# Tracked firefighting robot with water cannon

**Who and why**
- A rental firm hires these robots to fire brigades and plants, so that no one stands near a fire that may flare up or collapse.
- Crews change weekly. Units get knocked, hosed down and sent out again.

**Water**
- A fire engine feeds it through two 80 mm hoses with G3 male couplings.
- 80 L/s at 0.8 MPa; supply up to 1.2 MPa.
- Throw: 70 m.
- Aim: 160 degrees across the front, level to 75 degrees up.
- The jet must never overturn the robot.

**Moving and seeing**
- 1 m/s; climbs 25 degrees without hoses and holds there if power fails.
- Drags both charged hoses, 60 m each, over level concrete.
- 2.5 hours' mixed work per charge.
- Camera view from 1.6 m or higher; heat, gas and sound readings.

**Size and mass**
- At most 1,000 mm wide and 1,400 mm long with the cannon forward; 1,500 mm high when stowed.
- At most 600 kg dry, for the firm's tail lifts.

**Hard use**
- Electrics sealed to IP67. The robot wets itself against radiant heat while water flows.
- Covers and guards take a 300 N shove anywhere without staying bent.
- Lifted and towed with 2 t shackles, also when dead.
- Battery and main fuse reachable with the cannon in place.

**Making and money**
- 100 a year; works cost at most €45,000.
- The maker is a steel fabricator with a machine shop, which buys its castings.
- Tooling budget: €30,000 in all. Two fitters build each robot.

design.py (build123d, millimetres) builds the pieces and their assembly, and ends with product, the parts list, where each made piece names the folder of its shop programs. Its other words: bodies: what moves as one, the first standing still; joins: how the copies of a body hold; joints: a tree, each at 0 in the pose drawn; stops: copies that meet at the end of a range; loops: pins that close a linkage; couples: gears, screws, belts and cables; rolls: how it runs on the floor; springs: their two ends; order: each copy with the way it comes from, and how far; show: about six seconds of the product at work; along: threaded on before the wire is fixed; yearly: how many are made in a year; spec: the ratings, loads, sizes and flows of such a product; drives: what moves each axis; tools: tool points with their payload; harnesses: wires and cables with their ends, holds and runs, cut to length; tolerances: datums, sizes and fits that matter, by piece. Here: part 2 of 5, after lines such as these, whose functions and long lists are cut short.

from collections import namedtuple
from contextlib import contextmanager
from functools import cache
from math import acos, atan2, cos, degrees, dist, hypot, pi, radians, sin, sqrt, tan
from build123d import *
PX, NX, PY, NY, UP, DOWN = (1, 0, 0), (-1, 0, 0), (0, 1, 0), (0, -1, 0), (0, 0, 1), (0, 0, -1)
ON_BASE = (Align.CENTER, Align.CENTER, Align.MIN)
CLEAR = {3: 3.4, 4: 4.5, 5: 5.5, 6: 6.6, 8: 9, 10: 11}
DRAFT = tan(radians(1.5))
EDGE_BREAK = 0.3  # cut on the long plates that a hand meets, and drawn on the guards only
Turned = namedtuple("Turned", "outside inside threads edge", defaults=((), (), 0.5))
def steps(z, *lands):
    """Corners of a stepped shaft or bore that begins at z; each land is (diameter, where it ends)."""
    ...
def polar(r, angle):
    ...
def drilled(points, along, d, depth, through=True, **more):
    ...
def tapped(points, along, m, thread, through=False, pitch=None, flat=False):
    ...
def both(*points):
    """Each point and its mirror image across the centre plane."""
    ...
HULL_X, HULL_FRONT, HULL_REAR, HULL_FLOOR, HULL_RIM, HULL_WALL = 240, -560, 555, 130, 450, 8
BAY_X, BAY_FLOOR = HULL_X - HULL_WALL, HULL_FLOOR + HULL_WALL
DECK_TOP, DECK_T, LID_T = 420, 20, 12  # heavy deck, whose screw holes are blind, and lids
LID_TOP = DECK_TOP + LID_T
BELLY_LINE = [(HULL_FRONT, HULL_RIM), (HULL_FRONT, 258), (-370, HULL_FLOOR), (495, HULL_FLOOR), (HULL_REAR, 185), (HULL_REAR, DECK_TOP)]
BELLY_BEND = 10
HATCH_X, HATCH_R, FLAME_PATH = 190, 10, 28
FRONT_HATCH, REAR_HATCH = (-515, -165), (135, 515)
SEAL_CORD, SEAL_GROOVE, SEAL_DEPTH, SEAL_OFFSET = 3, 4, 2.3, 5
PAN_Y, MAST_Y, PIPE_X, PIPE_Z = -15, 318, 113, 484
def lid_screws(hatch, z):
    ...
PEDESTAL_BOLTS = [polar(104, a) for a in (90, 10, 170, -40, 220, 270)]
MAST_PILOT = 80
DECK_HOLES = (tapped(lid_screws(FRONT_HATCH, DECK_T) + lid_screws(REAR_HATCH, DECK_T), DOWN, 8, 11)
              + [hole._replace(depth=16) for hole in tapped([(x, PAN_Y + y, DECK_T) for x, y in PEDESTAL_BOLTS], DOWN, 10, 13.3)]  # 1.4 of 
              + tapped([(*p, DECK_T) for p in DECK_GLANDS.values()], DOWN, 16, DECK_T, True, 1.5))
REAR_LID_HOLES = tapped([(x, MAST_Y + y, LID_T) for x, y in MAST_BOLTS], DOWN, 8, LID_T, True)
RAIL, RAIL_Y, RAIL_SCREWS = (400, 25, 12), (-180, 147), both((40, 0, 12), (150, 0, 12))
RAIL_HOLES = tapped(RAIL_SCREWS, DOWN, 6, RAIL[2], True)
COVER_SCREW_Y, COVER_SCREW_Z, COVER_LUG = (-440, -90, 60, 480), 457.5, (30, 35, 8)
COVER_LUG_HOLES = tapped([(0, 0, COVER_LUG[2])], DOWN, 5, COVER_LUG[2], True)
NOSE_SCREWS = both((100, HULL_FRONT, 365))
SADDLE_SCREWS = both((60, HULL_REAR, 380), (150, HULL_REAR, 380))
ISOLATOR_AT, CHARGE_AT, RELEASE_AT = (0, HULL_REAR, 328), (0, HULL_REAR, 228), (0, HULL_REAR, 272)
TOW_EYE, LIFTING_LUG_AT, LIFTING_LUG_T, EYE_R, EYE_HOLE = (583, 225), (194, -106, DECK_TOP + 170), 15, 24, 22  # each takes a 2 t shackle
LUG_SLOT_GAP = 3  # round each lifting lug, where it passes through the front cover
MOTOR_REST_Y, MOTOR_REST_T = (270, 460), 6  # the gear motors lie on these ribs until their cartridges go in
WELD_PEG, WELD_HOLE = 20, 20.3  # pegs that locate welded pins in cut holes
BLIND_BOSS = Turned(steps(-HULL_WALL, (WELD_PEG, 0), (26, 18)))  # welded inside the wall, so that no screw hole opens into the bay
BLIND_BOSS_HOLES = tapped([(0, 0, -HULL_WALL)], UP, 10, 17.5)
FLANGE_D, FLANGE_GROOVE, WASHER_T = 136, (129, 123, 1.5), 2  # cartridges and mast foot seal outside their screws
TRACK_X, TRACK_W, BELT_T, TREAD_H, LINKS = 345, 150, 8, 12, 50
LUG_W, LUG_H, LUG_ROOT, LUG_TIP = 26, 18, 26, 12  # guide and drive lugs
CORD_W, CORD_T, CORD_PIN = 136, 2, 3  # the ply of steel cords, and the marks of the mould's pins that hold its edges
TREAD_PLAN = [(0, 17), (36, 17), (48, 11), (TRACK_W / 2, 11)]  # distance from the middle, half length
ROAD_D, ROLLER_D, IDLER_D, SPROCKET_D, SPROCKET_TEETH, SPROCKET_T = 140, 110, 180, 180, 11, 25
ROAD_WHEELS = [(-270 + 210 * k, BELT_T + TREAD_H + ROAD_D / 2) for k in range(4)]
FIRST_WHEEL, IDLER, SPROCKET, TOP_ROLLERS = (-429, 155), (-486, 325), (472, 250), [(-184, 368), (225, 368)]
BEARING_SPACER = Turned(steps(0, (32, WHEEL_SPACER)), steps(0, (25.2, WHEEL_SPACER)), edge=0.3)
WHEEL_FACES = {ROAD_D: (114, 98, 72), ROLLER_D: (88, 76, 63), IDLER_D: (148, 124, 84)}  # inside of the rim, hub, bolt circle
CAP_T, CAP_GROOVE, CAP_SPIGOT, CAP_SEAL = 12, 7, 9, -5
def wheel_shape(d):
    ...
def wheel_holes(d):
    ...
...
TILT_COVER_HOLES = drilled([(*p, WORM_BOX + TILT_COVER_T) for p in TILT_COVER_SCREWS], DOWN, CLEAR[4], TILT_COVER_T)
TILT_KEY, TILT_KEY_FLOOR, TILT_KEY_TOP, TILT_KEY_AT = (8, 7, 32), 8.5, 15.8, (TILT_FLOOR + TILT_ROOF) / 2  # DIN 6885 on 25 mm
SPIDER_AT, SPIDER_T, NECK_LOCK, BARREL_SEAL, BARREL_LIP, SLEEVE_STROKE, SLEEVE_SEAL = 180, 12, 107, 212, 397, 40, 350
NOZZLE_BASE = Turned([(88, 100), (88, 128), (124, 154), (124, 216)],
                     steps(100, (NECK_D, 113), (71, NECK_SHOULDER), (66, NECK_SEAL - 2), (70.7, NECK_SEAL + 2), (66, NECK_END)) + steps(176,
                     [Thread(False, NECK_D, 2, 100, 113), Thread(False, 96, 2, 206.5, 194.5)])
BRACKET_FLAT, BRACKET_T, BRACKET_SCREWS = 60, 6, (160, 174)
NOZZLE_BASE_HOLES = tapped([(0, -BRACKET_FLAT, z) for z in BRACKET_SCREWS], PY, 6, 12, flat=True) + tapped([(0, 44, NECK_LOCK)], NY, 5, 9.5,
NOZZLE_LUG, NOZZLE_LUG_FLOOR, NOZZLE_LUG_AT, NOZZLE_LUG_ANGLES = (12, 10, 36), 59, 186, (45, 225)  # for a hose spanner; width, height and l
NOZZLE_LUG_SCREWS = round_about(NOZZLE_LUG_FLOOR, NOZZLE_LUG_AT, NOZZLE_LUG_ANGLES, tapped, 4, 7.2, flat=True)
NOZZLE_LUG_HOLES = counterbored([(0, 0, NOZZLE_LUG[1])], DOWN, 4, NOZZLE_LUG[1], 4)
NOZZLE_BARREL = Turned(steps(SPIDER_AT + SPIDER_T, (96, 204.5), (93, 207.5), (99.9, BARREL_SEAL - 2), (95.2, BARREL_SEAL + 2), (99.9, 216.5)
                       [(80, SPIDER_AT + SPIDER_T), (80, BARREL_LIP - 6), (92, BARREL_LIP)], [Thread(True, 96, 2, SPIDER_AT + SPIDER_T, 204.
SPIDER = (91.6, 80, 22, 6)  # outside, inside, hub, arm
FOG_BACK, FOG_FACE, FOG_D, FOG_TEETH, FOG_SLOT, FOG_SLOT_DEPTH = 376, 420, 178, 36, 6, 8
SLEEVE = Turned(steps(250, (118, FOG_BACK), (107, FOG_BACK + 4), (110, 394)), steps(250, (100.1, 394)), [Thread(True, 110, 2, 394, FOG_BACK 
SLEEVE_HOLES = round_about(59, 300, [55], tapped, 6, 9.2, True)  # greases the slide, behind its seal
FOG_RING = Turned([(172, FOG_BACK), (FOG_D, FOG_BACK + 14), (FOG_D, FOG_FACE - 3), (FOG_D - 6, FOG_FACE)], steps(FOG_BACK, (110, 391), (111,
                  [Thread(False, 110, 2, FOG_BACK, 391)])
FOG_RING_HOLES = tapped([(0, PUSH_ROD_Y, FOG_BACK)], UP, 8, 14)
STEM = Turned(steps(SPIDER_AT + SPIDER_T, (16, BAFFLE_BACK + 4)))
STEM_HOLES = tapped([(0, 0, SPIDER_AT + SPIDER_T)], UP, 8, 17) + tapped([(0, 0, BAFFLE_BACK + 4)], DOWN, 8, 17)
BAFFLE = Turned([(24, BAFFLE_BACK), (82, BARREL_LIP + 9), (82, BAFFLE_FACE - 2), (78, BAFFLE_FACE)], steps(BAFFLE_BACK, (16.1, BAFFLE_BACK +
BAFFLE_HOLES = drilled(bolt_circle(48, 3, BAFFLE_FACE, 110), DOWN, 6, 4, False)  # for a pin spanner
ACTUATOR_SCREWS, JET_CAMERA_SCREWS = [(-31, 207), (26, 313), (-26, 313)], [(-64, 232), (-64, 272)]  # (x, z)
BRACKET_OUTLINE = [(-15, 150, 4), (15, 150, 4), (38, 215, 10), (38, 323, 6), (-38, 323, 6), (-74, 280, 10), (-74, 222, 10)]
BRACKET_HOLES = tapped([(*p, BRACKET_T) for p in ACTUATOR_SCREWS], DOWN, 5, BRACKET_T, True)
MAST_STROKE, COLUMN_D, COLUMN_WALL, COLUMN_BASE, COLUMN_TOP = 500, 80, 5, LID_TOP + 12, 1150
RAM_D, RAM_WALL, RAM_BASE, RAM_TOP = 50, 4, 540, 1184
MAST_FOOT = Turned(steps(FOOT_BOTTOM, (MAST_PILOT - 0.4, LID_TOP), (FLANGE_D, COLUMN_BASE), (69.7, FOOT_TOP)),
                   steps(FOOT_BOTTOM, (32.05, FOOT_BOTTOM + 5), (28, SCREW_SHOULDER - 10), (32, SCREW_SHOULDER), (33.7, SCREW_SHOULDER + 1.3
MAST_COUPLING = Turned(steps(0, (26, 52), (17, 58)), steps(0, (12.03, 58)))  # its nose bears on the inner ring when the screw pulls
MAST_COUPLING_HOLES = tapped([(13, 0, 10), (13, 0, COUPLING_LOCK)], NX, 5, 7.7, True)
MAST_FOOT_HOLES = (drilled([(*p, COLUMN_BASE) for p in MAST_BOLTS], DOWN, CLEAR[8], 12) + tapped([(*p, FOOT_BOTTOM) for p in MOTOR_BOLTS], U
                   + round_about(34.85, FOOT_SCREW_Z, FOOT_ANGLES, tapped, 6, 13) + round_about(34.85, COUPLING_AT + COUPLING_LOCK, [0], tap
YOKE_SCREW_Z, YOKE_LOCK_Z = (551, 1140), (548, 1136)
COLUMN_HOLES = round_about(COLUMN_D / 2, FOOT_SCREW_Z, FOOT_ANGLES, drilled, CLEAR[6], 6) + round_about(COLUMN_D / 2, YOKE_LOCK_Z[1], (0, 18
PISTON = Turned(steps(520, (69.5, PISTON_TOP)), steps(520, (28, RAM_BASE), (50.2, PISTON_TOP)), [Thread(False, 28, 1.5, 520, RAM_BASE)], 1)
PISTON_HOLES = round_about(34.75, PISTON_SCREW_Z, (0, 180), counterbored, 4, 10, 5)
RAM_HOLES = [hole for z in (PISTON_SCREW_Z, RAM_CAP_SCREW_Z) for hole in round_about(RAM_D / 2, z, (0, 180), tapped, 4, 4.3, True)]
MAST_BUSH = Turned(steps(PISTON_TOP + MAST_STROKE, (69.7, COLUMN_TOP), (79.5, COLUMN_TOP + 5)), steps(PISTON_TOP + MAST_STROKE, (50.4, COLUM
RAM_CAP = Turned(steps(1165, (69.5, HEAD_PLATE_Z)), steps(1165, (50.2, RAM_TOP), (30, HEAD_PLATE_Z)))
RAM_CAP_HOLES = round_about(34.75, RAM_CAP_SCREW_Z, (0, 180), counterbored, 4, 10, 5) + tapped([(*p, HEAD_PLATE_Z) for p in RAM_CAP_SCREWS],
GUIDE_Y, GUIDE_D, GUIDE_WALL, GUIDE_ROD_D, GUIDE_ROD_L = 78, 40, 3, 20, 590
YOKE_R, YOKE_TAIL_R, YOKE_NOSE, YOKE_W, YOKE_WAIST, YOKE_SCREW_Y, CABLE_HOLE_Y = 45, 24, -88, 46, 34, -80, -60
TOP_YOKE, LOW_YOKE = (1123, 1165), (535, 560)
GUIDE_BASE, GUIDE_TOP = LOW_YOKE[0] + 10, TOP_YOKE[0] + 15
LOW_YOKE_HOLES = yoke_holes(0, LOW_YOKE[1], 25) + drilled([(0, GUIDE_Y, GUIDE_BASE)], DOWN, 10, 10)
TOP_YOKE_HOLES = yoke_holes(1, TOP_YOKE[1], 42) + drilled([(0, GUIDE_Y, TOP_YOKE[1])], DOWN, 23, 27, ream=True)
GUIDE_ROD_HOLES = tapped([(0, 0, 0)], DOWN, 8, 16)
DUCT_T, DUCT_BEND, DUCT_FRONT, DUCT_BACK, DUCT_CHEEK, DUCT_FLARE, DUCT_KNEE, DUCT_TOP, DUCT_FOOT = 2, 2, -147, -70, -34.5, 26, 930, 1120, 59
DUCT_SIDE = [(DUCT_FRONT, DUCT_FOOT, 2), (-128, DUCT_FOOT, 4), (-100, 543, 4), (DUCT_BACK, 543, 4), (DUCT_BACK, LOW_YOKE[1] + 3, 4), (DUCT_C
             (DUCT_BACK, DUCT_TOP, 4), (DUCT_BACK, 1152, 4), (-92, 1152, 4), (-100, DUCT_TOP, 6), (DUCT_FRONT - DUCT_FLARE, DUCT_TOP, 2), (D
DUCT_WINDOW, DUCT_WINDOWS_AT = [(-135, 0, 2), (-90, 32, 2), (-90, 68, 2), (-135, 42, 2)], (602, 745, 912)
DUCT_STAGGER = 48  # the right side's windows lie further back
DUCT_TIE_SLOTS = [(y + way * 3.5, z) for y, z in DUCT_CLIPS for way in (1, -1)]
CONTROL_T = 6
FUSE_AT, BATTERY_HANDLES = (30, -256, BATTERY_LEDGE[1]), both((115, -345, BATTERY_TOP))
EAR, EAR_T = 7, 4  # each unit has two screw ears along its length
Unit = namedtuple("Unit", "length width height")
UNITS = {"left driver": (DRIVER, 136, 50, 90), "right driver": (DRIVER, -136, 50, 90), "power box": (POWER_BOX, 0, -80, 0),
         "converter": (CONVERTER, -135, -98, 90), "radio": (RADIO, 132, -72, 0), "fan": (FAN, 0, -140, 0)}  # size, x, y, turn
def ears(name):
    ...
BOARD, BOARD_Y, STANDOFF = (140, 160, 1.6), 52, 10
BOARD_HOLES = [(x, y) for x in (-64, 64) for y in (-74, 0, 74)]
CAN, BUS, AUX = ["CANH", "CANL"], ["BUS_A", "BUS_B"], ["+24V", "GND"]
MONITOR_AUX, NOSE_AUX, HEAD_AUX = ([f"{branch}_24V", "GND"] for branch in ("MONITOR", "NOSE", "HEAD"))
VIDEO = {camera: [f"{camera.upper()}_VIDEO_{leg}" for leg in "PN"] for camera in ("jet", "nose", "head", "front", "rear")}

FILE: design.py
PINS = {  # nets on the controller's plugs, from pin 1
    "J1": ["VIN", "GND"], "J2": CAN + ["GND"], "J3": CAN + ["GND"], "J4": ["STOP_24V", "SAFE"], "J5": ["SAFE", "COIL"], "J6": ["MAST1", "MAST2", "+5V", "GND", "MAST_A", "MAST_B"],
    "J7": MONITOR_AUX + BUS + VIDEO["jet"] + ["SLEEVE", "GND", "NOZZLE1", "NOZZLE2", "TILT1", "TILT2", "PAN1", "PAN2"], "J8": NOSE_AUX + ["LAMP", "PRESSURE", "RANGE", "HEAT"] + VIDEO["nose"],
    "J9": HEAD_AUX + BUS + VIDEO["head"] + ["AUDIO", "GND"], "J10": AUX + CAN + ["AUDIO", "GND"] + VIDEO["head"] + VIDEO["jet"] + VIDEO["nose"], "J11": AUX}
CONTROL_HOLES = (tapped([(*p, CONTROL_T) for name in UNITS for p in ears(name)], DOWN, 4, CONTROL_T, True)
                 + tapped([(x, BOARD_Y + y, CONTROL_T) for x, y in BOARD_HOLES], DOWN, 3, CONTROL_T, True))
TIE_MOUNT = (25, 6)
NOSE_HUB, NOSE_HUB_Y = Unit(150, 40, 32), -235
FRONT_LID_HOLES = tapped(both((NOSE_HUB.length / 2 + EAR, NOSE_HUB_Y, LID_T)), DOWN, 4, 7, flat=True)
REDUCER_HALF, DRIVE_MOTOR_X, DRIVE_MOTOR_L, BRAKE_L = 65, 130, 180, 58

# Sockets and terminals of the bought units, in each unit's own frame: mouth, way out, diameter (or a terminal block's size)
PORTS = {
    "Motor driver": {"supply": ((-52, 0, 67), UP, (16, 36)), "phases": ((52, 0, 67), UP, (16, 44)), "feedback": ((12, 0, 65), UP, 12), "bus": ((-20, 0, 63), UP, 8)},
    "Contactor box": {"plus": ((46, -16, 72), UP, (16, 16)), "minus": ((-46, -16, 72), UP, (16, 16)), "left": ((38, 16, 72), UP, (36, 16)), "right": ((-38, 16, 72), UP, (36, 16)),
                      "aux": ((-16, -16, 68), UP, (16, 10)), "coil": ((0, 16, 68), UP, (14, 10))},
    "Battery": {"plus": ((140, FUSE_AT[1], 365), NX, 20), "minus": ((-62, -236, 365), PY, 20), "charge": ((-140, -236, 365), PY, 24)},
    "Main fuse": {"in": ((34, 0, 20), PX, 16), "out": ((0, 19, 20), PY, 16)},
    "Drive brake": {"release": ((61, 0, 20), PX, 10)},
    "Converter": {"in": ((-26, 0, 43), UP, (10, 16)), "out": ((26, 0, 43), UP, (10, 16))},
    "Radio": {"data": ((-18, 0, 80), UP, 12), "aerial": ((22, 0, 78), UP, 6)},
    "Fan": {"lead": ((20, 0, 83), UP, 6)},
    "Pressure transmitter": {"out": ((0, 0, 44), UP, 8)},
    "Drive motor": {"phases": ((-16, -120, 84), NY, 36), "feedback": ((26, -120, 84), NY, 12)},
    "Isolator": {"in": ((16, 0, -62), DOWN, 14), "out": ((-16, 0, -62), DOWN, 14)},
    "Nose junction": {"in": ((85, 11, 20), PX, 12), "pressure": ((-83, 11, 20), NX, 8),
                      **{k: ((x, -28, 18), NY, 8) for k, x in zip(("right lamp", "range", "camera", "heat", "left lamp"), range(-56, 57, 28))}},
    "Monitor junction": {"in": ((0, -32, 18), NY, 17), "pan": ((40, -12, 16), PX, 12), "tilt": ((40, 12, 16), PX, 12), "nozzle": ((-18, 32, 16), PY, 12)},
    "Gas detector": {"in": ((0, -28, 36), NY, 8), "front": ((28, -28, 24), NY, 8), "rear": ((-28, -28, 24), NY, 8)},
}

# Standard screws: head diameter, head height and key size by thread
CAP_HEADS = {3: (5.5, 3, 2.5), 4: (7, 4, 3), 5: (8.5, 5, 4), 6: (10, 6, 5), 8: (13, 8, 6), 10: (16, 10, 8)}
SMALL_KEYS = {5: (3, 2.5), 6: (4, 3), 8: (5, 4), 10: (6, 5)}  # countersunk and button heads, set screws


# ================================================================ Features that many pieces share
def half_section(shape):
    """Corners (radius, z, arc) of a turned shape, up the outside and down the inside, with its square edges broken."""
    inside = shape.inside or steps(shape.outside[0][1], (0, shape.outside[-1][1]))
    if inside[-1][1] < shape.outside[-1][1]:
        inside = inside + steps(inside[-1][1], (0, shape.outside[-1][1]))
    ring = [(c[0] / 2, c[1], c[2] if len(c) > 2 else 0) for c in [*shape.outside, *inside[::-1]]]
    corners = []
    for before, here, after in zip(ring[-1:] + ring, ring, ring[1:] + ring[:1]):
        a, b = Vector(here[:2]) - Vector(before[:2]), Vector(after[:2]) - Vector(here[:2])
        if shape.edge and here[0] and not here[2] and not after[2] and min(a.length, b.length) >= 2.45 and a.normalized().cross(b.normalized()).Z > 0.999:
            corners += [(p.X, p.Y, 0) for p in (Vector(here[:2]) - a.normalized() * shape.edge, Vector(here[:2]) + b.normalized() * shape.edge)]
        else:
            corners.append(here)
    return corners


def lathe_sketch(shape):
    corners = half_section(shape)
    with BuildSketch(Plane.XZ) as sketch:
        with BuildLine():
            for a, b in zip(corners, corners[1:] + corners[:1]):
                RadiusArc(a[:2], b[:2], -b[2]) if b[2] else Line(a[:2], b[:2])
        make_face()
    return sketch.sketch


def outline(corners, plane=Plane.XY):
    """A face through corners (u, v) or (u, v, radius)."""
    if sum(a[0] * b[1] - a[1] * b[0] for a, b in zip(corners, corners[1:] + corners[:1])) < 0:
        corners = corners[::-1]
    with BuildSketch(plane) as sketch:
        Polygon(*[c[:2] for c in corners], align=None)
        for c in corners:
            if len(c) > 2:
                fillet(sketch.vertices().sort_by_distance((*c[:2], 0))[0], c[2])
    return sketch.sketch


def rod(at, along, d, length, mode=Mode.ADD):
    add(Solid.make_cylinder(d / 2, length, Plane(at, z_dir=along)), mode=mode)


def block(x, y, z, mode=Mode.ADD):
    """A box between pairs of coordinates."""
    add(Solid.make_box(*(abs(b - a) for a, b in (x, y, z)), Plane((min(x), min(y), min(z)))), mode=mode)


def drill(holes):
    """Cuts listed holes into the piece that is being built; threads are plain, at their major diameter."""
    cutters = []
    for hole in holes:
        mouth = Plane(hole.at, z_dir=hole.along)
        cutters.append(Solid.make_cylinder(hole.d / 2, hole.depth + 0.5, mouth.offset(-0.5)))
        if hole.tap:
            cutters.append(Solid.make_cylinder(hole.tap / 2, hole.thread + 0.5, mouth.offset(-0.5)))
        if hole.sink:
            cutters.append(Solid.make_cone(hole.sink / 2 + 0.5, 1, hole.sink / 2 - 0.5, mouth.offset(-0.5)))
    add(cutters, mode=Mode.SUBTRACT)


def turned_piece(shape, holes=()):
    with BuildPart() as piece:
        revolve(lathe_sketch(shape), Axis.Z)
        if holes:
            drill(holes)
    return piece.part


def tube_piece(d, wall, low, high, holes=()):
    with BuildPart() as tube:
        with BuildSketch(Plane.XY.offset(low)):
            Circle(d / 2)
            Circle(d / 2 - wall, mode=Mode.SUBTRACT)
        extrude(amount=high - low)
        if holes:
            drill(holes)
    return tube.part


def key_seat(key, floor, z, angle=0):
    """The round-ended seat of a parallel key, at angle from the +x side of a shaft."""
    with BuildSketch(Plane((*polar(floor, angle), z), x_dir=UP, z_dir=(*polar(1, angle), 0))) as seat:
        SlotOverall(key[2], key[0])
    extrude(seat.sketch, amount=key[1], mode=Mode.SUBTRACT)


def keyway(key, top):
    block((0, top), (-key[0] / 2, key[0] / 2), (-100, 100), Mode.SUBTRACT)


def wrap(wheels):
    """A taut band round wheels (centre, radius), listed anticlockwise: for each, the angles between which the band lies on it."""
    leaves = [degrees(atan2(b[1] - a[1], b[0] - a[0]) - acos((ra - rb) / dist(a, b))) for (a, ra), (b, rb) in zip(wheels, wheels[1:] + wheels[:1])]
    return [(Vector(centre), r, start, start + (end - start) % 360) for (centre, r), start, end in zip(wheels, leaves[-1:] + leaves, leaves)]


def band_edges(wheels):
    arcs = [[centre + Vector(polar(r, a)) for a in (start, (start + end) / 2, end)] for centre, r, start, end in wrap(wheels)]
    return [edge for arc, following in zip(arcs, arcs[1:] + arcs[:1]) for edge in (Edge.make_three_point_arc(*arc), Edge.make_line(arc[2], following[0]))]


def band_face(wheels):
    return Face(Wire(band_edges(wheels)))


def beside(line, gap):
    """The polyline that runs gap to the left of line."""
    ways = [(Vector(b) - Vector(a)).normalized() for a, b in zip(line, line[1:])]
    moved = []
    for point, a, b in zip(line, ways[:1] + ways, ways + ways[-1:]):
        mitre = (a + b) * (gap / (1 + a.dot(b)))
        moved.append((point[0] - mitre.Y, point[1] + mitre.X))
    return moved


def bent_strip(line, thickness, radius, plane):
    """The section of a sheet whose outside follows line and which bends to the left."""
    inner = beside(line, thickness)
    return outline([line[0], *[(*p, radius + thickness) for p in line[1:-1]], line[-1], inner[-1], *[(*p, radius) for p in inner[-2:0:-1]], inner[0]], plane)


# ================================================================ Hull
def make_side_plate():
    with BuildPart() as plate:
        with BuildSketch():
            add(outline([BELLY_LINE[0], *[(*p, BELLY_BEND + HULL_WALL) for p in BELLY_LINE[1:-1]], (HULL_REAR, HULL_RIM)]))
            add(band_face([((HULL_REAR - EYE_R, TOW_EYE[1]), EYE_R + 8), (TOW_EYE, EYE_R)]))
            with Locations(TOW_EYE):
                Circle(EYE_HOLE / 2, mode=Mode.SUBTRACT)
            with Locations(*[p for s in STATIONS for p in (s.pivot, s.top)], TENSIONER.pivot, *TOP_ROLLERS, *GUARD_POSTS):
                Circle(WELD_HOLE / 2, mode=Mode.SUBTRACT)
            with Locations(TENSIONER.top):
                Circle((SWIVEL_BOSS_D + WELD_HOLE - WELD_PEG) / 2, mode=Mode.SUBTRACT)
            with Locations(SPROCKET):
                Circle(CARTRIDGE_HOLE / 2, mode=Mode.SUBTRACT)
        extrude(amount=HULL_WALL)
        drill(SIDE_HOLES)
    return plate.part


BELLY_CUTS = [(p, CLEAR[8]) for p in NOSE_SCREWS] + [(p, WELD_HOLE) for p in SADDLE_SCREWS] + [(ISOLATOR_AT, 45.5), (CHARGE_AT, 30.5), (RELEASE_AT, 20.5)]


def make_belly_plate():
    with BuildPart() as belly:
        extrude(bent_strip(BELLY_LINE, HULL_WALL, BELLY_BEND, Plane.YZ), amount=BAY_X, both=True)
        for at, d in BELLY_CUTS:
            rod(at, PY if at[1] < 0 else NY, d, HULL_WALL, Mode.SUBTRACT)
    return belly.part


def hatch_sketch(hatch, margin, radius=None):
    with BuildSketch() as sketch:
        with Locations((0, sum(hatch) / 2)):
            RectangleRounded(2 * (HATCH_X + margin), hatch[1] - hatch[0] + 2 * margin, radius or HATCH_R + margin)
    return sketch.sketch


def make_deck():
    with BuildPart() as deck:
        block((-BAY_X, BAY_X), (HULL_FRONT + HULL_WALL, HULL_REAR - HULL_WALL), (0, DECK_T))
        for hatch in (FRONT_HATCH, REAR_HATCH):
            extrude(hatch_sketch(hatch, 0), amount=DECK_T, mode=Mode.SUBTRACT)
        drill(DECK_HOLES)
    return deck.part


def lid(hatch):
    with BuildPart() as plate:
        extrude(hatch_sketch(hatch, FLAME_PATH, 12), amount=LID_T)
        groove = hatch_sketch(hatch, SEAL_OFFSET + SEAL_GROOVE / 2) - hatch_sketch(hatch, SEAL_OFFSET - SEAL_GROOVE / 2)
        extrude(groove, amount=SEAL_DEPTH, mode=Mode.SUBTRACT)
        drill(drilled(lid_screws(hatch, LID_T), DOWN, CLEAR[8], LID_T))
    return plate.part


def make_front_lid():
    with BuildPart() as plate:
        add(lid(FRONT_HATCH))
        drill(FRONT_LID_HOLES)
    return plate.part


def make_rear_lid():
    with BuildPart() as plate:
        add(lid(REAR_HATCH))
        rod((0, MAST_Y, 0), UP, MAST_PILOT, LID_T, Mode.SUBTRACT)
        drill(REAR_LID_HOLES)
    return plate.part


def make_blind_boss():
    return turned_piece(BLIND_BOSS, BLIND_BOSS_HOLES)


def make_cover_post():
    return end_disc(COVER_POST, COVER_POST_HOLES)


def make_floor_rail():
    with BuildPart() as rail:
        Box(*RAIL, align=ON_BASE)
        drill(RAIL_HOLES)
    return rail.part


def make_cover_lug():
    with BuildPart() as lug:
        with BuildSketch():
            with Locations((0, 7.5 - COVER_LUG[1] / 2)):
                RectangleRounded(*COVER_LUG[:2], 3)
        extrude(amount=COVER_LUG[2])
        drill(COVER_LUG_HOLES)
    return lug.part


def make_lifting_lug():
    with BuildPart() as lug:
        with BuildSketch():
            Circle(EYE_R)
            Rectangle(2 * EYE_R, LIFTING_LUG_AT[2] - DECK_TOP, align=(Align.CENTER, Align.MAX))
            Circle(EYE_HOLE / 2, mode=Mode.SUBTRACT)
        extrude(amount=LIFTING_LUG_T)
    return lug.part


def make_motor_rest():
    with BuildPart() as rest:
        block((-RAIL[0] / 2, RAIL[0] / 2), (BAY_FLOOR, SPROCKET[1] - REDUCER_HALF - 0.5), (0, MOTOR_REST_T))
    return rest.part


def make_nose_panel():
    with BuildPart() as panel:
        chin = NOSE_CHIN + HULL_FRONT - NOSE_FRONT
        extrude(outline([(NOSE_FRONT, NOSE_CREASE), (NOSE_FRONT, chin), (HULL_FRONT, NOSE_CHIN), (HULL_FRONT, NOSE_CREASE)], Plane.YZ), amount=NOSE_X, both=True)
        drill(NOSE_PANEL_HOLES)
    return panel.part


# ================================================================ Running gear
def make_pivot_pin():
    return turned_piece(PIVOT_PIN, PIVOT_PIN_HOLES)


def make_damper_boss():
    return turned_piece(DAMPER_BOSS, DAMPER_BOSS_HOLES)


def make_swivel_boss():
    return turned_piece(SWIVEL_BOSS)


def make_tensioner_swivel():
    across, foot = SWIVEL_FLATS
    d, top = SWIVEL.outside[-1]
    with BuildPart() as swivel:
        revolve(lathe_sketch(SWIVEL), Axis.Z)
        for side in (1, -1):
            block((side * across / 2, side * d), (-d, d), (foot, top), Mode.SUBTRACT)
        drill(SWIVEL_HOLES)
    return swivel.part


def make_guard_post():
    return turned_piece(GUARD_POST, GUARD_POST_HOLES)


def make_roller_axle():
    return turned_piece(ROLLER_AXLE)


def make_arm_axle():
    return turned_piece(ARM_AXLE)


def make_bearing_spacer():
    return turned_piece(BEARING_SPACER)


def make_arm_hub():
    return turned_piece(ARM_HUB, ARM_HUB_HOLES)


def arm_plate(lobes, length, holes):
    with BuildPart() as arm:
        with BuildSketch():
            for lobe in lobes:
                add(band_face(lobe))
            Circle(ARM_HUB.outside[0][0] / 2 + 0.15, mode=Mode.SUBTRACT)
            with Locations((length, 0)):
                Circle(WELD_HOLE / 2, mode=Mode.SUBTRACT)
        extrude(amount=ARM_T)
        drill(holes)
    return arm.part


def make_swing_arm():
    shank, waist = [((0, ARM_BELLY), ARM_ENDS[0]), ((ARM_L, ARM_BELLY), ARM_ENDS[1])], ((ARM_EYE[0] - 15, 0), 15)
    return arm_plate([shank, [((0, 0), ARM_ENDS[0]), waist], [waist, ((ARM_L - 2, 0), 15), (ARM_EYE, 13)]], ARM_L, ARM_HOLES)


def make_idler_crank():
    return arm_plate([list(zip([(0, 0), (CRANK_L, 0), CRANK_EYE], CRANK_ENDS))], CRANK_L, CRANK_HOLES)


def end_disc(size, holes):
    with BuildPart() as disc:
        Cylinder(size[0] / 2, size[1], align=ON_BASE)
        drill(holes)
    return disc.part


def make_pivot_cap():
    return end_disc(PIVOT_CAP, PIVOT_CAP_HOLES)


def make_shaft_end_plate():
    return end_disc(END_PLATE, END_PLATE_HOLES)


def coil(spring):
    return tube_piece(SPRING_D, spring.wire, 0, fitted_length(spring))


def make_suspension_spring():
    return coil(ROAD_SPRING)


def make_rear_suspension_spring():
    return coil(REAR_SPRING)


def make_front_suspension_spring():
    return coil(FRONT_SPRING)


def make_road_wheel():
    return turned_piece(wheel_shape(ROAD_D), wheel_holes(ROAD_D))


def make_roller():
    return turned_piece(wheel_shape(ROLLER_D), wheel_holes(ROLLER_D))


def make_idler_wheel():
    return turned_piece(wheel_shape(IDLER_D), wheel_holes(IDLER_D))


def wheel_cap(d):
    rim, hub, _ = WHEEL_FACES[d]
    with BuildPart() as cap:
        revolve(lathe_sketch(cap_shape(d)), Axis.Z)
        with BuildSketch(Plane.XY.offset(CAP_T)):
            Circle(rim / 2)
            Circle(hub / 2, mode=Mode.SUBTRACT)
        extrude(amount=-CAP_GROOVE, mode=Mode.SUBTRACT)
        drill(cap_holes(d))
    return cap.part


def make_road_wheel_cap():
    return wheel_cap(ROAD_D)


def make_roller_cap():
    return wheel_cap(ROLLER_D)


def make_idler_wheel_cap():
    return wheel_cap(IDLER_D)


def face_groove(groove, face):
    """An O-ring's groove (outside, inside, depth), sunk along the z of face."""
    with BuildSketch(face) as ring:
        Circle(groove[0] / 2)
        Circle(groove[1] / 2, mode=Mode.SUBTRACT)
    extrude(ring.sketch, amount=groove[2], mode=Mode.SUBTRACT)


def sealed_flange(shape, holes, face, groove=FLANGE_GROOVE):
    """A turned piece with an O-ring's groove under its flange."""
    with BuildPart() as piece:
        add(turned_piece(shape, holes))
        face_groove(groove, Plane.XY.offset(face))
    return piece.part


def make_bearing_cartridge():
    return sealed_flange(CARTRIDGE, CARTRIDGE_HOLES, 0)


def make_drive_shaft():
    with BuildPart() as shaft:
        revolve(lathe_sketch(DRIVE_SHAFT), Axis.Z)
        for z in DRIVE_KEYS_AT:
            key_seat(DRIVE_KEY, DRIVE_KEY_FLOOR, z)
        drill(DRIVE_SHAFT_HOLES)
    return shaft.part


def make_sprocket():
    with BuildPart() as sprocket:
        with BuildSketch():
            Circle(SPROCKET_D / 2)
            root, rim = SPROCKET_D / 2 - LUG_H - 1.5, SPROCKET_D / 2 + 1
            gap = outline([(root, -LUG_TIP / 2 - 0.8, TOOTH_ROOT_R), (rim, -LUG_ROOT / 2 - 1.2), (rim, LUG_ROOT / 2 + 1.2), (root, LUG_TIP / 2 + 0.8, TOOTH_ROOT_R)])
            with PolarLocations(0, SPROCKET_TEETH):
                add(gap, mode=Mode.SUBTRACT)
            Circle(SPROCKET_DRUM.inside[0][0] / 2, mode=Mode.SUBTRACT)
        extrude(amount=SPROCKET_T)
        keyway(DRIVE_KEY, DRIVE_KEY_TOP)
    return sprocket.part


def make_sprocket_drum():
    with BuildPart() as drum:
        revolve(lathe_sketch(SPROCKET_DRUM), Axis.Z)
        keyway(DRIVE_KEY, DRIVE_KEY_TOP)
    return drum.part


def track_wheels(depth):
    """The wheels that the track lies on, each grown by depth."""
    wheels = [(SPROCKET, SPROCKET_D), (TOP_ROLLERS[1], ROLLER_D), (TOP_ROLLERS[0], ROLLER_D), (IDLER, IDLER_D), (FIRST_WHEEL, ROLLER_D), (ROAD_WHEELS[0], ROAD_D), (ROAD_WHEELS[-1], ROAD_D)]
    return [(centre, d / 2 + depth) for centre, d in wheels]


def track_frames(count):
    """Frames at even steps along the cord line: x along the track, y inward, z across."""
    edges = band_edges(track_wheels(BELT_T / 2))
    step, frames = sum(e.length for e in edges) / count, []
    run = 0
    for edge in edges:
        while run < edge.length and len(frames) < count:
            frames.append(Plane(edge.position_at(run / edge.length), x_dir=edge.tangent_at(run / edge.length), z_dir=UP).location)
            run += step
        run -= edge.length
    return frames


def tread_block(side):
    def plan(height, shrink):
        half = [(length - shrink, height, side * (across - shrink * (across == TRACK_W / 2))) for across, length in TREAD_PLAN]
        return Wire.make_polygon(half + [(-x, y, z) for x, y, z in half[::-1]])
    return Solid.make_loft([plan(0, 0.5), plan(-BELT_T / 2 - TREAD_H - 0.5, 3)], True)


def make_track_cords():
    with BuildPart() as ply:
        extrude(band_face(track_wheels((BELT_T + CORD_T) / 2)) - band_face(track_wheels((BELT_T - CORD_T) / 2)), amount=CORD_W / 2, both=True)
    return ply.part

def make_track():
    with BuildPart() as track:
        extrude(band_face(track_wheels(BELT_T)) - band_face(track_wheels(0)), amount=TRACK_W / 2, both=True)
        lug = Solid.make_loft([Wire.make_polygon([(a * length / 2, y, b * width / 2) for a, b in ((1, 1), (-1, 1), (-1, -1), (1, -1))])
                               for length, width, y in ((LUG_ROOT, LUG_W, BELT_T / 2 - 1), (LUG_TIP, LUG_W - 6, BELT_T / 2 + LUG_H))], True)
        frames, left, right = track_frames(2 * LINKS), tread_block(1), tread_block(-1)
        add([lug.moved(f) for f in frames[::2]] + [left.moved(f) for f in frames[::2]] + [right.moved(f) for f in frames[1::2]])
        extrude(band_face(track_wheels(BELT_T + TREAD_H)), amount=TRACK_W, both=True, mode=Mode.INTERSECT)
        pins = [Solid.make_cylinder(CORD_PIN / 2, TRACK_W, Plane((0, 0, side * CORD_W / 2), z_dir=(0, 0, side))).moved(f) for f in frames[1::10] for side in (1, -1)]
        add([make_track_cords(), *pins], mode=Mode.SUBTRACT)
    return track.part


def make_guard_plate():
    with BuildPart() as plate:
        with BuildSketch():
            add(outline(GUARD_PLATE))
            with Locations(*GUARD_POSTS):
                Circle(4, mode=Mode.SUBTRACT)
        extrude(amount=GUARD_PLATE_T)
    return plate.part


def make_left_guard():
    with BuildPart() as shell:
        extrude(outline(GUARD_SHELL), amount=GUARD_SHELL_T)
        chamfer(shell.edges().filter_by(Plane.XY), EDGE_BREAK)
        drill(guard_holes(1))
    return shell.part


def make_right_guard():
    with BuildPart() as shell:
        mirror(make_left_guard(), Plane.YZ)
    return shell.part


# ================================================================ Covers
def side_view(corners):
    """What lies inside a (y, z) outline, right across the robot."""
    return Solid.extrude(outline(corners, Plane.YZ.offset(-400)).face(), (800, 0, 0))


def front_view(half):
    """What lies inside a symmetric (x, z) outline, right along the robot."""
    return Solid.extrude(outline(half + [(-x, z) for x, z in half[::-1]], Plane.XZ.offset(700)).face(), (0, 1400, 0))


def drafted(x, y, z, taper=DRAFT):
    """A block that narrows from its first z to its second."""
    inset = abs(z[1] - z[0]) * taper
    return Solid.make_loft([Wire.make_polygon([(x[0] + i, y[0] + i, level), (x[1] - i, y[0] + i, level), (x[1] - i, y[1] - i, level), (x[0] + i, y[1] - i, level)])
                            for level, i in ((z[0], 0), (z[1], inset))], True)


def arch(x, z, r, front, back, spread=0, floor=HULL_RIM):
    """A round-topped fairing along y, drafted on all sides; front and back are measured at its axis. Its halves stand spread from x."""
    u, v = polar(r, 2)
    u += spread
    foot = u + (z + v - floor) * tan(radians(2))
    with BuildSketch(Plane.XZ.offset(700)) as section:
        with BuildLine():
            if spread:
                RadiusArc((x + spread, z + r), (x + u, z + v), r)
                Line((x + spread, z + r), (x - spread, z + r))
                RadiusArc((x - u, z + v), (x - spread, z + r), r)
            else:
                ThreePointArc((x + u, z + v), (x, z + r), (x - u, z + v))
            Polyline((x - u, z + v), (x - foot, floor), (x + foot, floor), (x + u, z + v))
        make_face()
    lean = 200 * DRAFT
    return Solid.extrude(section.sketch.face(), (0, 1400, 0)) & side_view([(front - lean, z - 200), (back + lean, z - 200), (back - lean, z + 200), (front + lean, z + 200)])


def cone(x, y, top, d, floor=HULL_RIM):
    """A drafted boss, d across at its top."""
    return Solid.make_cone(d / 2 + (top - floor) * DRAFT, d / 2, top - floor, Plane((x, y, floor)))


def nose_recess(wall):
    return drafted((-RECESS_X - wall, RECESS_X + wall), (-650, RECESS_BACK + wall - wall * DRAFT), (RECESS_FLOOR - wall, 600), -DRAFT)


@cache
def cover_form(wall):
    """The skin of the covers as one solid or, with a wall, the room under it."""
    line = beside(COVER_BOW[:-1] + COVER_SHOULDER + COVER_STERN[1:], -wall)
    line[0], line[-1] = (line[0][0], HULL_RIM), (line[-1][0], HULL_RIM)
    first, last = len(COVER_BOW) - 1, len(line) - len(COVER_STERN)
    with BuildPart() as form:
        with BuildSketch(Plane.YZ):  # the body with its rising shoulder
            with BuildLine():
                Spline(line[first:last + 1])
                Polyline(line[last:] + line[:first + 1])
            make_face()
        extrude(amount=HULL_X + 10, both=True)
        add(front_view(COVER_FLANK_INSIDE if wall else COVER_FLANK), mode=Mode.INTERSECT)
        sections = []
        for y, foot_x, foot_z, top_x, top_z in [(NOSE_FRONT - 5, *RIDGE_ROWS[0][1:4], 536)] + RIDGE_ROWS:  # the ridge, which runs out into the nose
            half = [(foot_x - wall + (foot_z - HULL_RIM) * DRAFT, HULL_RIM), (foot_x - wall, foot_z - wall / 2), (top_x - wall * 0.8, top_z - wall)]
            sections.append(Wire.make_polygon([(x, y, z) for x, z in half] + [(-x, y, z) for x, z in half[::-1]]))
        brow = RIDGE_ROWS[0][0], RIDGE_ROWS[0][4]
        nose = [(HULL_FRONT + 8, HULL_RIM), (HULL_FRONT + 9, 470), (brow[0] + 1, brow[1] - 12), (brow[0] + 38, 600)] if wall else [(NOSE_FRONT - 0.45, HULL_RIM), (NOSE_FRONT, NOSE_CREASE), (brow[0] + 32, 600)]
        add(Solid.make_loft(sections) & side_view(nose + [(y - 1.2 * wall, z) for y, z in RIDGE_END] + [(RIDGE_END[1][0] - wall, HULL_RIM)]))
        add(arch(0, CAMERA_Z, CAMERA_BARREL_D / 2 - wall, RECESS_BACK - 3, -250))
        add(nose_recess(wall), mode=Mode.SUBTRACT)
        add([arch(x, z, FAIRING_R - wall, y + wall, -150) for x, y, z in LAMPS])
        add(cone(0, PAN_Y, COLLAR_TOP - wall, COLLAR_D - 2 * wall))
        add(arch(0, PIPE_Z, TUNNEL_R - wall, 450, HULL_REAR - 1.5 - wall, PIPE_X))
        add(cone(*STOP_AT[:2], STOP_AT[2] - wall, 2 * (STOP_LUG_R - wall)))
        if not wall:  # the web that carries the stop button's cup
            add(drafted((STOP_AT[0] - 18, STOP_AT[0] + 18), (HULL_REAR - 4, STOP_AT[1]), (HULL_RIM, STOP_AT[2])))
    return form.part


def cover_half(way):
    """All that lies ahead of the seam (-1) or behind it (1); the seam's faces have draft."""
    start = PAN_Y + way * COVER_SEAM / 2
    return side_view([(start, HULL_RIM), (way * 700, HULL_RIM), (way * 700, HULL_RIM + 200), (start + way * 200 * tan(radians(1.05)), HULL_RIM + 200)])


def chin_room():
    """Where the nose panel lies under the front cover's lip."""
    return Solid.make_box(400, 40, NOSE_CREASE + 0.5 - HULL_RIM, Plane((-200, HULL_FRONT + 0.5 - 40, HULL_RIM)))


def collar_opening():
    return Solid.make_cylinder(COLLAR_HOLE / 2, 20, Plane((0, PAN_Y, COLLAR_TOP - 20)))


def lug_slots():
    """Slots for the lifting lugs, open to the front cover's rear edge so that it slides off forward."""
    half, front = LIFTING_LUG_T / 2 + LUG_SLOT_GAP, LIFTING_LUG_AT[1] - EYE_R - LUG_SLOT_GAP
    return [Solid.make_box(2 * half, PAN_Y - front, 200, Plane((side * LIFTING_LUG_AT[0] - half, front, HULL_RIM + 50))) for side in (1, -1)]


def pipe_opening():
    return arch(0, PIPE_Z, TUNNEL_GAP, HULL_REAR - 30, HULL_REAR + 25, PIPE_X)


def cover_side(side):
    """All that lies on one side of the rear cover's centre seam."""
    lean = lambda z: side * (COVER_SEAM + (z - PIPE_Z - TUNNEL_GAP) * tan(radians(1.05)))
    return Solid.extrude(outline([(lean(400), 400), (side * 400, 400), (side * 400, 700), (lean(700), 700)], Plane.XZ.offset(700)).face(), (0, 1400, 0))


def yoke_sketch(grow=0):
    with BuildSketch() as sketch:
        Circle(YOKE_R + grow)
        with Locations((0, GUIDE_Y)):
            Circle(YOKE_TAIL_R + grow)
        Rectangle(YOKE_WAIST + 2 * grow, GUIDE_Y, align=(Align.CENTER, Align.MIN))
        Rectangle(YOKE_W + 2 * grow, grow - YOKE_NOSE, align=(Align.CENTER, Align.MAX))
        fillet([v for v in sketch.vertices() if YOKE_NOSE < v.Y < GUIDE_Y - 1 and abs(v.Y) > 1], 9)
        fillet(sketch.vertices().group_by(Axis.Y)[0], 2 + 1.5 * grow)
    return sketch.sketch


def make_front_cover():
    with BuildPart() as cover:
        add(cover_form(0) & cover_half(-1))
        add(cover_form(COVER_WALL), mode=Mode.SUBTRACT)
        add([chin_room(), collar_opening(), *lug_slots()], mode=Mode.SUBTRACT)
        drill(FRONT_COVER_HOLES)
    return cover.part


def mast_opening():
    return yoke_sketch(3).moved(Pos(0, MAST_Y, COVER_TAIL_TOP))


def rear_cover(side):
    with BuildPart() as cover:
        add(cover_form(0) & cover_half(1) & cover_side(side))
        add(cover_form(COVER_WALL), mode=Mode.SUBTRACT)
        add([collar_opening(), pipe_opening()], mode=Mode.SUBTRACT)
        extrude(mast_opening(), amount=-COVER_WALL - 1, mode=Mode.SUBTRACT)
        drill(SPOT_FACES[side] + REAR_COVER_HOLES[side])
    return cover.part


def make_left_rear_cover():
    return rear_cover(1)


def make_right_rear_cover():
    return rear_cover(-1)


def make_camera_barrel():
    return turned_piece(CAMERA_BARREL)


def make_camera_bezel():
    return sealed_flange(CAMERA_BEZEL, (), 0, CAMERA_BEZEL_GROOVE)


# ================================================================ Waterway
def make_pedestal_foot():
    with BuildPart() as foot:
        with BuildSketch():
            Circle(PEDESTAL_FOOT[0] / 2)
            with Locations(*PEDESTAL_BOLTS):
                Circle(CLEAR[10] / 2, mode=Mode.SUBTRACT)
            with Locations(*[polar(FOOT_SCALLOP[0], 90 + side * PIPE_SPLAY) for side in (1, -1)]):
                Circle(FOOT_SCALLOP[1], mode=Mode.SUBTRACT)
        extrude(amount=PEDESTAL_FOOT[1])
    return foot.part


def make_pedestal_tube():
    with BuildPart() as tube:
        add(tube_piece(PEDESTAL_D, PEDESTAL_WALL, 0, PEDESTAL_L, PEDESTAL_HOLES))
        for side in (1, -1):
            rod((0, 0, PIPE_Z - PEDESTAL_BASE), (*polar(1, 90 - side * PIPE_SPLAY), 0), PIPE_HOLE, PEDESTAL_D, Mode.SUBTRACT)
    return tube.part


def make_pedestal_cap():
    return turned_piece(PEDESTAL_CAP, PEDESTAL_CAP_HOLES + PAN_STOP_HOLES)


def mitred_pipe(length):
    """A pipe along z whose end at the origin is cut for the knee."""
    with BuildPart() as pipe:
        add(tube_piece(PIPE_D, PIPE_WALL, -PIPE_D, length))
        split(bisect_by=Plane((0, 0, 0), z_dir=(-tan(radians(PIPE_SPLAY / 2)), 0, 1)))
    return pipe.part


def make_branch_pipe():
    return mitred_pipe(PIPE_KNEE - PIPE_START)


def make_feed_pipe():
    return mitred_pipe(PIPE_END - PIPE_KNEE_Y)


def make_inlet_socket():
    return turned_piece(INLET_SOCKET, INLET_SOCKET_HOLES)


def make_pipe_saddle():
    width, low, thickness = SADDLE
    with BuildPart() as saddle:
        with BuildSketch():
            add(outline([(-width / 2, low, 8), (width / 2, low, 8), (width / 2, PIPE_Z + TUNNEL_R, TUNNEL_R), (-width / 2, PIPE_Z + TUNNEL_R, TUNNEL_R)]))
            with Locations((PIPE_X, PIPE_Z), (-PIPE_X, PIPE_Z)):
                Circle(PIPE_HOLE / 2, mode=Mode.SUBTRACT)
            with Locations(*[(x, z) for x, _, z in SADDLE_SCREWS]):
                Circle(6, mode=Mode.SUBTRACT)
        extrude(amount=thickness)
    return saddle.part


# ================================================================ Monitor
def make_pan_spigot():
    with BuildPart() as spigot:
        revolve(lathe_sketch(PAN_SPIGOT), Axis.Z)
        key_seat(PAN_KEY, PAN_KEY_FLOOR, PAN_KEY_AT)
        drill(PAN_SPIGOT_HOLES)
    return spigot.part


def worm_box_sketch(radius, centres, flat=0):
    """A round gear case with the worm's box at one side and, if asked for, a flat at the back."""
    with BuildSketch() as sketch:
        Circle(radius)
        x0, x1 = centres - WORM_BOX / 2, centres + WORM_BOX / 2
        add(outline([(min(x0, 30), WORM_MOTOR), (x1, WORM_MOTOR, 1), (x1, WORM_END, 10), (0, WORM_END), (min(x0, 30), 0)]))
        fillet([v for v in sketch.vertices() if abs(hypot(v.X, v.Y) - radius) < 0.01 and abs(v.X * v.Y) > 1], 10.5)
        if flat:
            with Locations((0, flat)):
                Rectangle(2 * radius, radius, align=(Align.CENTER, Align.MIN), mode=Mode.SUBTRACT)
    return sketch.sketch


def spindle_seal_seat(x, z):
    """It opens outward, with a lead-in and a shoulder, so that the seal goes in after the worm."""
    lead = (SPINDLE_MOUTH - SPINDLE_SEAL_D) / 2
    add(spun(steps(SPINDLE_SEAL, (SPINDLE_SEAL_D, WORM_END - lead)) + steps(WORM_END, (SPINDLE_MOUTH, WORM_END + 3)), Plane((x, 0, z), z_dir=PY)), mode=Mode.SUBTRACT)


def pan_stop_sketch(width):
    with BuildSketch(Plane.XY.offset(PAN_LOW)) as sketch:
        SlotArc(Edge.make_three_point_arc(*[polar(PAN_STOP_R, 90 + way * PAN_TRAVEL) for way in (-1, 0, 1)]), width)
    return sketch.sketch


def make_pan_housing():
    with BuildPart() as housing:
        rod((0, 0, PAN_LOW), UP, PAN_D, PAN_HIGH - WORM_BOX - PAN_LOW)
        extrude(worm_box_sketch(PAN_D / 2, PAN_CENTRES, JUNCTION_FLAT).moved(Pos(0, 0, PAN_HIGH)), amount=-WORM_BOX)
        bore = [(2 * r, z) for r, z, _ in half_section(PAN_HOUSING) if r < PAN_D / 2 - 5]
        revolve(lathe_sketch(Turned(bore[::-1], edge=0)), Axis.Z, mode=Mode.SUBTRACT)
        extrude(pan_stop_sketch(PAN_STOP_GROOVE[0]), amount=PAN_STOP_GROOVE[1], dir=UP, mode=Mode.SUBTRACT)
        face_groove(MOTOR_GROOVE, Plane((PAN_CENTRES, WORM_MOTOR, PAN_MESH), z_dir=PY))
        drill(PAN_HOUSING_HOLES + PAN_CASE_PORTS)
        spindle_seal_seat(PAN_CENTRES, PAN_MESH)
    return housing.part


def make_pan_inner_spacer():
    return turned_piece(PAN_INNER_SPACER)


def make_pan_outer_spacer():
    return turned_piece(PAN_OUTER_SPACER)


def worm_gap(r):
    """The width of the worm's groove at radius r."""
    return WORM_LEAD / 2 + 2 * (r - WORM_D / 2) * tan(radians(20))


def tooth_gap(teeth):
    """The gap that the worm's thread sweeps out as the wheel rolls by, half a pitch from +x."""
    pitch_r = MODULE * teeth / 2
    centres = pitch_r + WORM_D / 2

    def flank(r, z, way):
        swept = []
        for roll in range(-30, 31):
            x, y = polar(r, roll)
            reach = hypot(centres - x, z)
            if reach < HOB_R + 0.01:
                thread = way * (WORM_LEAD - worm_gap(reach) + BACKLASH) / 2 + WORM_LEAD * atan2(z, centres - x) / (2 * pi)
                swept.append(way * (roll + degrees((thread - y) / pitch_r)))
        return *polar(r, 180 / teeth + way * max(swept)), z

    sections = []
    for z in (k * (WHEEL_FACE + 1) / 4 for k in range(-2, 3)):
        root, rim = centres - sqrt(HOB_R ** 2 - z ** 2), pitch_r + 1.6 * MODULE
        a, b = ([flank(r, z, way) for r in (root, (root + rim) / 2, rim)] for way in (1, -1))
        sections.append(Wire([Edge.make_three_point_arc(*a), Edge.make_line(a[2], b[2]), Edge.make_three_point_arc(*b[::-1]), Edge.make_line(b[0], a[0])]))
    return Solid.make_loft(sections)


def worm_wheel(blank, teeth, key, key_top):
    """Its throat wraps the hardened worm, so that they touch along lines: 320 MPa on the tilt wheel at the rated torque, 230 on the pan wheel, where CuSn12 bears 425."""
    with BuildPart() as wheel:
        revolve(lathe_sketch(blank), Axis.Z)
        Torus((MODULE * teeth + WORM_D) / 2, WORM_D / 2 - MODULE, mode=Mode.SUBTRACT)
        with PolarLocations(0, teeth):
            add(tooth_gap(teeth), mode=Mode.SUBTRACT)
        keyway(key, key_top)
    return wheel.part


def make_pan_worm_wheel():
    return worm_wheel(PAN_WHEEL, PAN_TEETH, PAN_KEY, PAN_KEY_TOP)


def make_tilt_worm_wheel():
    return worm_wheel(TILT_WHEEL, TILT_TEETH, TILT_KEY, TILT_KEY_TOP)


def make_worm():
    crest = WORM_D / 2 + MODULE + 0.5
    section = outline([(r, way * worm_gap(r) / 2) for r, way in ((WORM_ROOT, -1), (crest, -1), (crest, 1), (WORM_ROOT, 1))], Plane.XZ)
    groove = Solid.sweep(section.face(), Edge.make_helix(WORM_LEAD, WORM_LEAD, WORM_D / 2), is_frenet=True)
    with BuildPart() as worm:
        revolve(lathe_sketch(WORM), Axis.Z)
        for k in range(-4, 4):
            turn = groove.moved(Pos(0, 0, k * WORM_LEAD))
            add(turn, mode=Mode.SUBTRACT)
        block((-6, -SPINDLE_FLAT), (-6, 6), (HAND_WHEEL_AT, HAND_WHEEL_AT + 21), Mode.SUBTRACT)
        drill(WORM_HOLES)
    return worm.part


def make_hand_wheel():
    return turned_piece(HAND_WHEEL, HAND_WHEEL_HOLES)


def spun(corners, plane=Plane.XY):
    """A solid of revolution through (diameter, z) corners, about the z of plane."""
    section = outline([(0, corners[0][1]), *[(d / 2, z) for d, z in corners], (0, corners[-1][1])], Plane.XZ)
    return Solid.revolve(section.face(), 360, Axis.Z).moved(plane.location)


def ball_at(centre, r):
    return Solid.make_sphere(r).moved(Plane(centre, x_dir=PX, z_dir=SOCKET.z_dir).location)


@cache
def monitor_body_form():
    with BuildPart() as form:
        add(spun(BODY_RISER))
        for centre, r in BODY_CHAMBERS:
            add(ball_at(centre, r + BODY_WALL))
        split(bisect_by=SOCKET.offset(RING_BACK - 5), keep=Keep.BOTTOM)
        add(spun(BODY_FLANGE, SOCKET))
        add(spun([(10, -45), (20, -40), (28, 0), (20, 40), (10, 45)], Plane((0, -62, 17), z_dir=PX)))  # a web where the two flanges meet
        for side in (1, -1):
            block((side * (RING_FLAT - 1), side * RING_D), (-100, 100), (35, 150), Mode.SUBTRACT)
    return form.part


def monitor_body_room():
    with BuildPart() as room:
        rod((0, 0, -50), UP, SPIGOT_BORE, 110)
        for centre, r in BODY_CHAMBERS:
            add(ball_at(centre, r))
    return room.part


def make_monitor_body():
    with BuildPart() as body:
        add(monitor_body_form())
        rod((0, 0, 0), DOWN, *BODY_PILOT)
        add(monitor_body_room(), mode=Mode.SUBTRACT)
        add(spun([(BODY_SEAT[0] + 4, -BODY_PILOT[1] - 1), (BODY_SEAT[0], 1 - BODY_PILOT[1]), BODY_SEAT]), mode=Mode.SUBTRACT)
        for d, depth in (BODY_MOUTH, BODY_SEAL):
            rod(SOCKET.from_local_coords((0, 0, depth)), SOCKET.z_dir, d, 15, Mode.SUBTRACT)
        drill(BODY_HOLES)
    return body.part


def make_swivel_liner():
    return turned_piece(SWIVEL_LINER)


def side_flats(x):
    for side in (1, -1):
        block((side * x, side * (x + 10)), (-40, 40), (-40, 40), Mode.SUBTRACT)


def make_ball_ring():
    with BuildPart() as ring:
        revolve(lathe_sketch(BALL_RING), Axis.Z)
        side_flats(RING_FLAT)
        drill(BALL_RING_HOLES)
    return ring.part


def tang_socket():
    with BuildSketch(Plane.YZ.offset(-TANG_FLOOR)) as sketch:
        RectangleRounded(TANG, TANG, TANG_R)
    return sketch.sketch


def make_monitor_ball():
    with BuildPart() as ball:
        revolve(lathe_sketch(BALL), Axis.Z)
        side_flats(BALL_FLAT)
        extrude(tang_socket(), amount=-30, mode=Mode.SUBTRACT)
        drill(BALL_HOLES)
    return ball.part


def make_trunnion():
    return turned_piece(TRUNNION)


def tang_sketch():
    with BuildSketch(Plane.XY.offset(BALL_FLAT + 0.5 - RING_FLAT)) as sketch:
        RectangleRounded(TANG - 0.06, TANG - 0.06, TANG_R)
    return sketch.sketch


def make_tilt_shaft():
    with BuildPart() as shaft:
        revolve(lathe_sketch(TILT_SHAFT), Axis.Z)
        split(bisect_by=Plane.XY.offset(BALL_FLAT + 0.5 - RING_FLAT))
        extrude(tang_sketch(), amount=TANG_FLOOR - BALL_FLAT)
        key_seat(TILT_KEY, TILT_KEY_FLOOR, TILT_KEY_AT)
    return shaft.part


def make_tilt_housing():
    with BuildPart() as housing:
        extrude(worm_box_sketch(TILT_BOX_R, TILT_CENTRES), amount=WORM_BOX)
        rod((0, 0, TILT_FLOOR), UP, TILT_POCKET, WORM_BOX, Mode.SUBTRACT)
        add(spun([(TILT_POCKET, WORM_BOX - 1), (TILT_POCKET + 2, WORM_BOX)]), mode=Mode.SUBTRACT)
        face_groove(MOTOR_GROOVE, Plane((TILT_CENTRES, WORM_MOTOR, WORM_BOX / 2), z_dir=PY))
        drill(TILT_HOUSING_HOLES + TILT_CASE_PORTS)
        spindle_seal_seat(TILT_CENTRES, WORM_BOX / 2)
    return housing.part


def make_tilt_cover():
    return turned_piece(TILT_COVER, TILT_COVER_HOLES)


# ================================================================ Nozzle
def make_nozzle_base():
    with BuildPart() as base:
        revolve(lathe_sketch(NOZZLE_BASE), Axis.Z)
        block((-30, 30), (-BRACKET_FLAT - 10, -BRACKET_FLAT), (100, 220), Mode.SUBTRACT)
        for angle in NOZZLE_LUG_ANGLES:
            key_seat(NOZZLE_LUG, NOZZLE_LUG_FLOOR, NOZZLE_LUG_AT, angle)
        drill(NOZZLE_BASE_HOLES + NOZZLE_LUG_SCREWS)
    return base.part


def make_nozzle_lug():
    width, height, length = NOZZLE_LUG
    with BuildPart() as lug:
        with BuildSketch():
            SlotOverall(length - 0.3, width - 0.3)
        extrude(amount=height)
        drill(NOZZLE_LUG_HOLES)
    return lug.part


def make_nozzle_barrel():
    return turned_piece(NOZZLE_BARREL)


def make_nozzle_sleeve():
    return turned_piece(SLEEVE, SLEEVE_HOLES)

def make_fog_ring():
    with BuildPart() as ring:
        revolve(lathe_sketch(FOG_RING), Axis.Z)
        with BuildSketch(Plane.XY.offset(FOG_FACE)):
            with PolarLocations(FOG_D / 2 - 12, FOG_TEETH):
                Rectangle(32, FOG_SLOT)
        extrude(amount=-FOG_SLOT_DEPTH, mode=Mode.SUBTRACT)
        drill(FOG_RING_HOLES)
    return ring.part


def make_nozzle_spider():
    outside, inside, hub, arm = SPIDER
    with BuildPart() as spider:
        with BuildSketch():
            Circle(outside / 2)
            Circle(inside / 2, mode=Mode.SUBTRACT)
            Circle(hub / 2)
            with PolarLocations(inside / 4 + 1, 4, 45):
                Rectangle(inside / 2, arm)
            Circle(CLEAR[8] / 2, mode=Mode.SUBTRACT)
        extrude(amount=SPIDER_T)
    return spider.part


def make_baffle_stem():
    return turned_piece(STEM, STEM_HOLES)


def make_baffle():
    return turned_piece(BAFFLE, BAFFLE_HOLES)


def make_nozzle_bracket():
    with BuildPart() as bracket:
        with BuildSketch():
            add(outline(BRACKET_OUTLINE))
            with Locations(*[(0, z) for z in BRACKET_SCREWS]):
                Circle(CLEAR[6] / 2, mode=Mode.SUBTRACT)
            with Locations(*JET_CAMERA_SCREWS):
                Circle(CLEAR[5] / 2, mode=Mode.SUBTRACT)
        extrude(amount=BRACKET_T)
        drill(BRACKET_HOLES)
    return bracket.part


# ================================================================ Mast
def make_mast_foot():
    return sealed_flange(MAST_FOOT, MAST_FOOT_HOLES, LID_TOP)


def make_mast_coupling():
    return turned_piece(MAST_COUPLING, MAST_COUPLING_HOLES)


def make_mast_column():
    return tube_piece(COLUMN_D, COLUMN_WALL, COLUMN_BASE, COLUMN_TOP, COLUMN_HOLES)


def make_mast_ram():
    return tube_piece(RAM_D, RAM_WALL, RAM_BASE, RAM_TOP, RAM_HOLES)


def make_mast_slider():
    return turned_piece(PISTON, PISTON_HOLES)


def make_mast_bush():
    return turned_piece(MAST_BUSH)


def make_ram_cap():
    return turned_piece(RAM_CAP, RAM_CAP_HOLES)


def make_guide_tube():
    return tube_piece(GUIDE_D, GUIDE_WALL, GUIDE_BASE, GUIDE_TOP)


def make_guide_rod():
    with BuildPart() as guide:
        rod((0, 0, 0), DOWN, GUIDE_ROD_D, GUIDE_ROD_L)
        drill(GUIDE_ROD_HOLES)
    return guide.part


LOW_YOKE_SEATS = [(0, COLUMN_D + 0.2, LOW_YOKE[0]), (GUIDE_Y, GUIDE_D + 0.2, GUIDE_BASE)]  # y, diameter, z of the seat's end
TOP_YOKE_SEATS = [(0, COLUMN_D + 0.2, COLUMN_TOP + 5), (GUIDE_Y, GUIDE_D + 0.2, GUIDE_TOP), (0, RAM_D + 10, TOP_YOKE[1])]


def yoke(open_side, far_side, seats, holes):
    with BuildPart() as piece:
        extrude(yoke_sketch().moved(Pos(0, 0, open_side)), amount=far_side - open_side)
        for y, d, end in seats:
            rod((0, y, open_side), UP if end > open_side else DOWN, d, abs(end - open_side), Mode.SUBTRACT)
        drill(holes)
    return piece.part


def make_lower_yoke():
    return yoke(*LOW_YOKE[::-1], LOW_YOKE_SEATS, LOW_YOKE_HOLES)


def make_upper_yoke():
    return yoke(*TOP_YOKE, TOP_YOKE_SEATS, TOP_YOKE_HOLES)


def duct_side(stagger, tie_holes):
    with BuildPart() as side:
        with BuildSketch():
            add(outline(DUCT_SIDE))
            window = outline(DUCT_WINDOW)
            with Locations(*[(stagger, z) for z in DUCT_WINDOWS_AT]):
                add(window, mode=Mode.SUBTRACT)
            with Locations(*[(YOKE_SCREW_Y, z) for z in YOKE_SCREW_Z]):
                Circle(3, mode=Mode.SUBTRACT)
            if tie_holes:
                with Locations(*DUCT_TIE_SLOTS):
                    Rectangle(2.5, 6, mode=Mode.SUBTRACT)
        extrude(amount=DUCT_T)
    return side.part


def make_cable_guide_left():
    return duct_side(0, False)


def make_cable_guide_right():
    return duct_side(DUCT_STAGGER, True)


DUCT_LINE = [(DUCT_FRONT + DUCT_T, DUCT_FOOT + 2), (DUCT_FRONT + DUCT_T, DUCT_KNEE), (DUCT_FRONT + DUCT_T - DUCT_FLARE, DUCT_TOP - 1)]


def make_cable_guide_front():
    with BuildPart() as front:
        extrude(bent_strip(DUCT_LINE, DUCT_T, DUCT_BEND, Plane.YZ), amount=YOKE_W / 2, both=True)
    return front.part
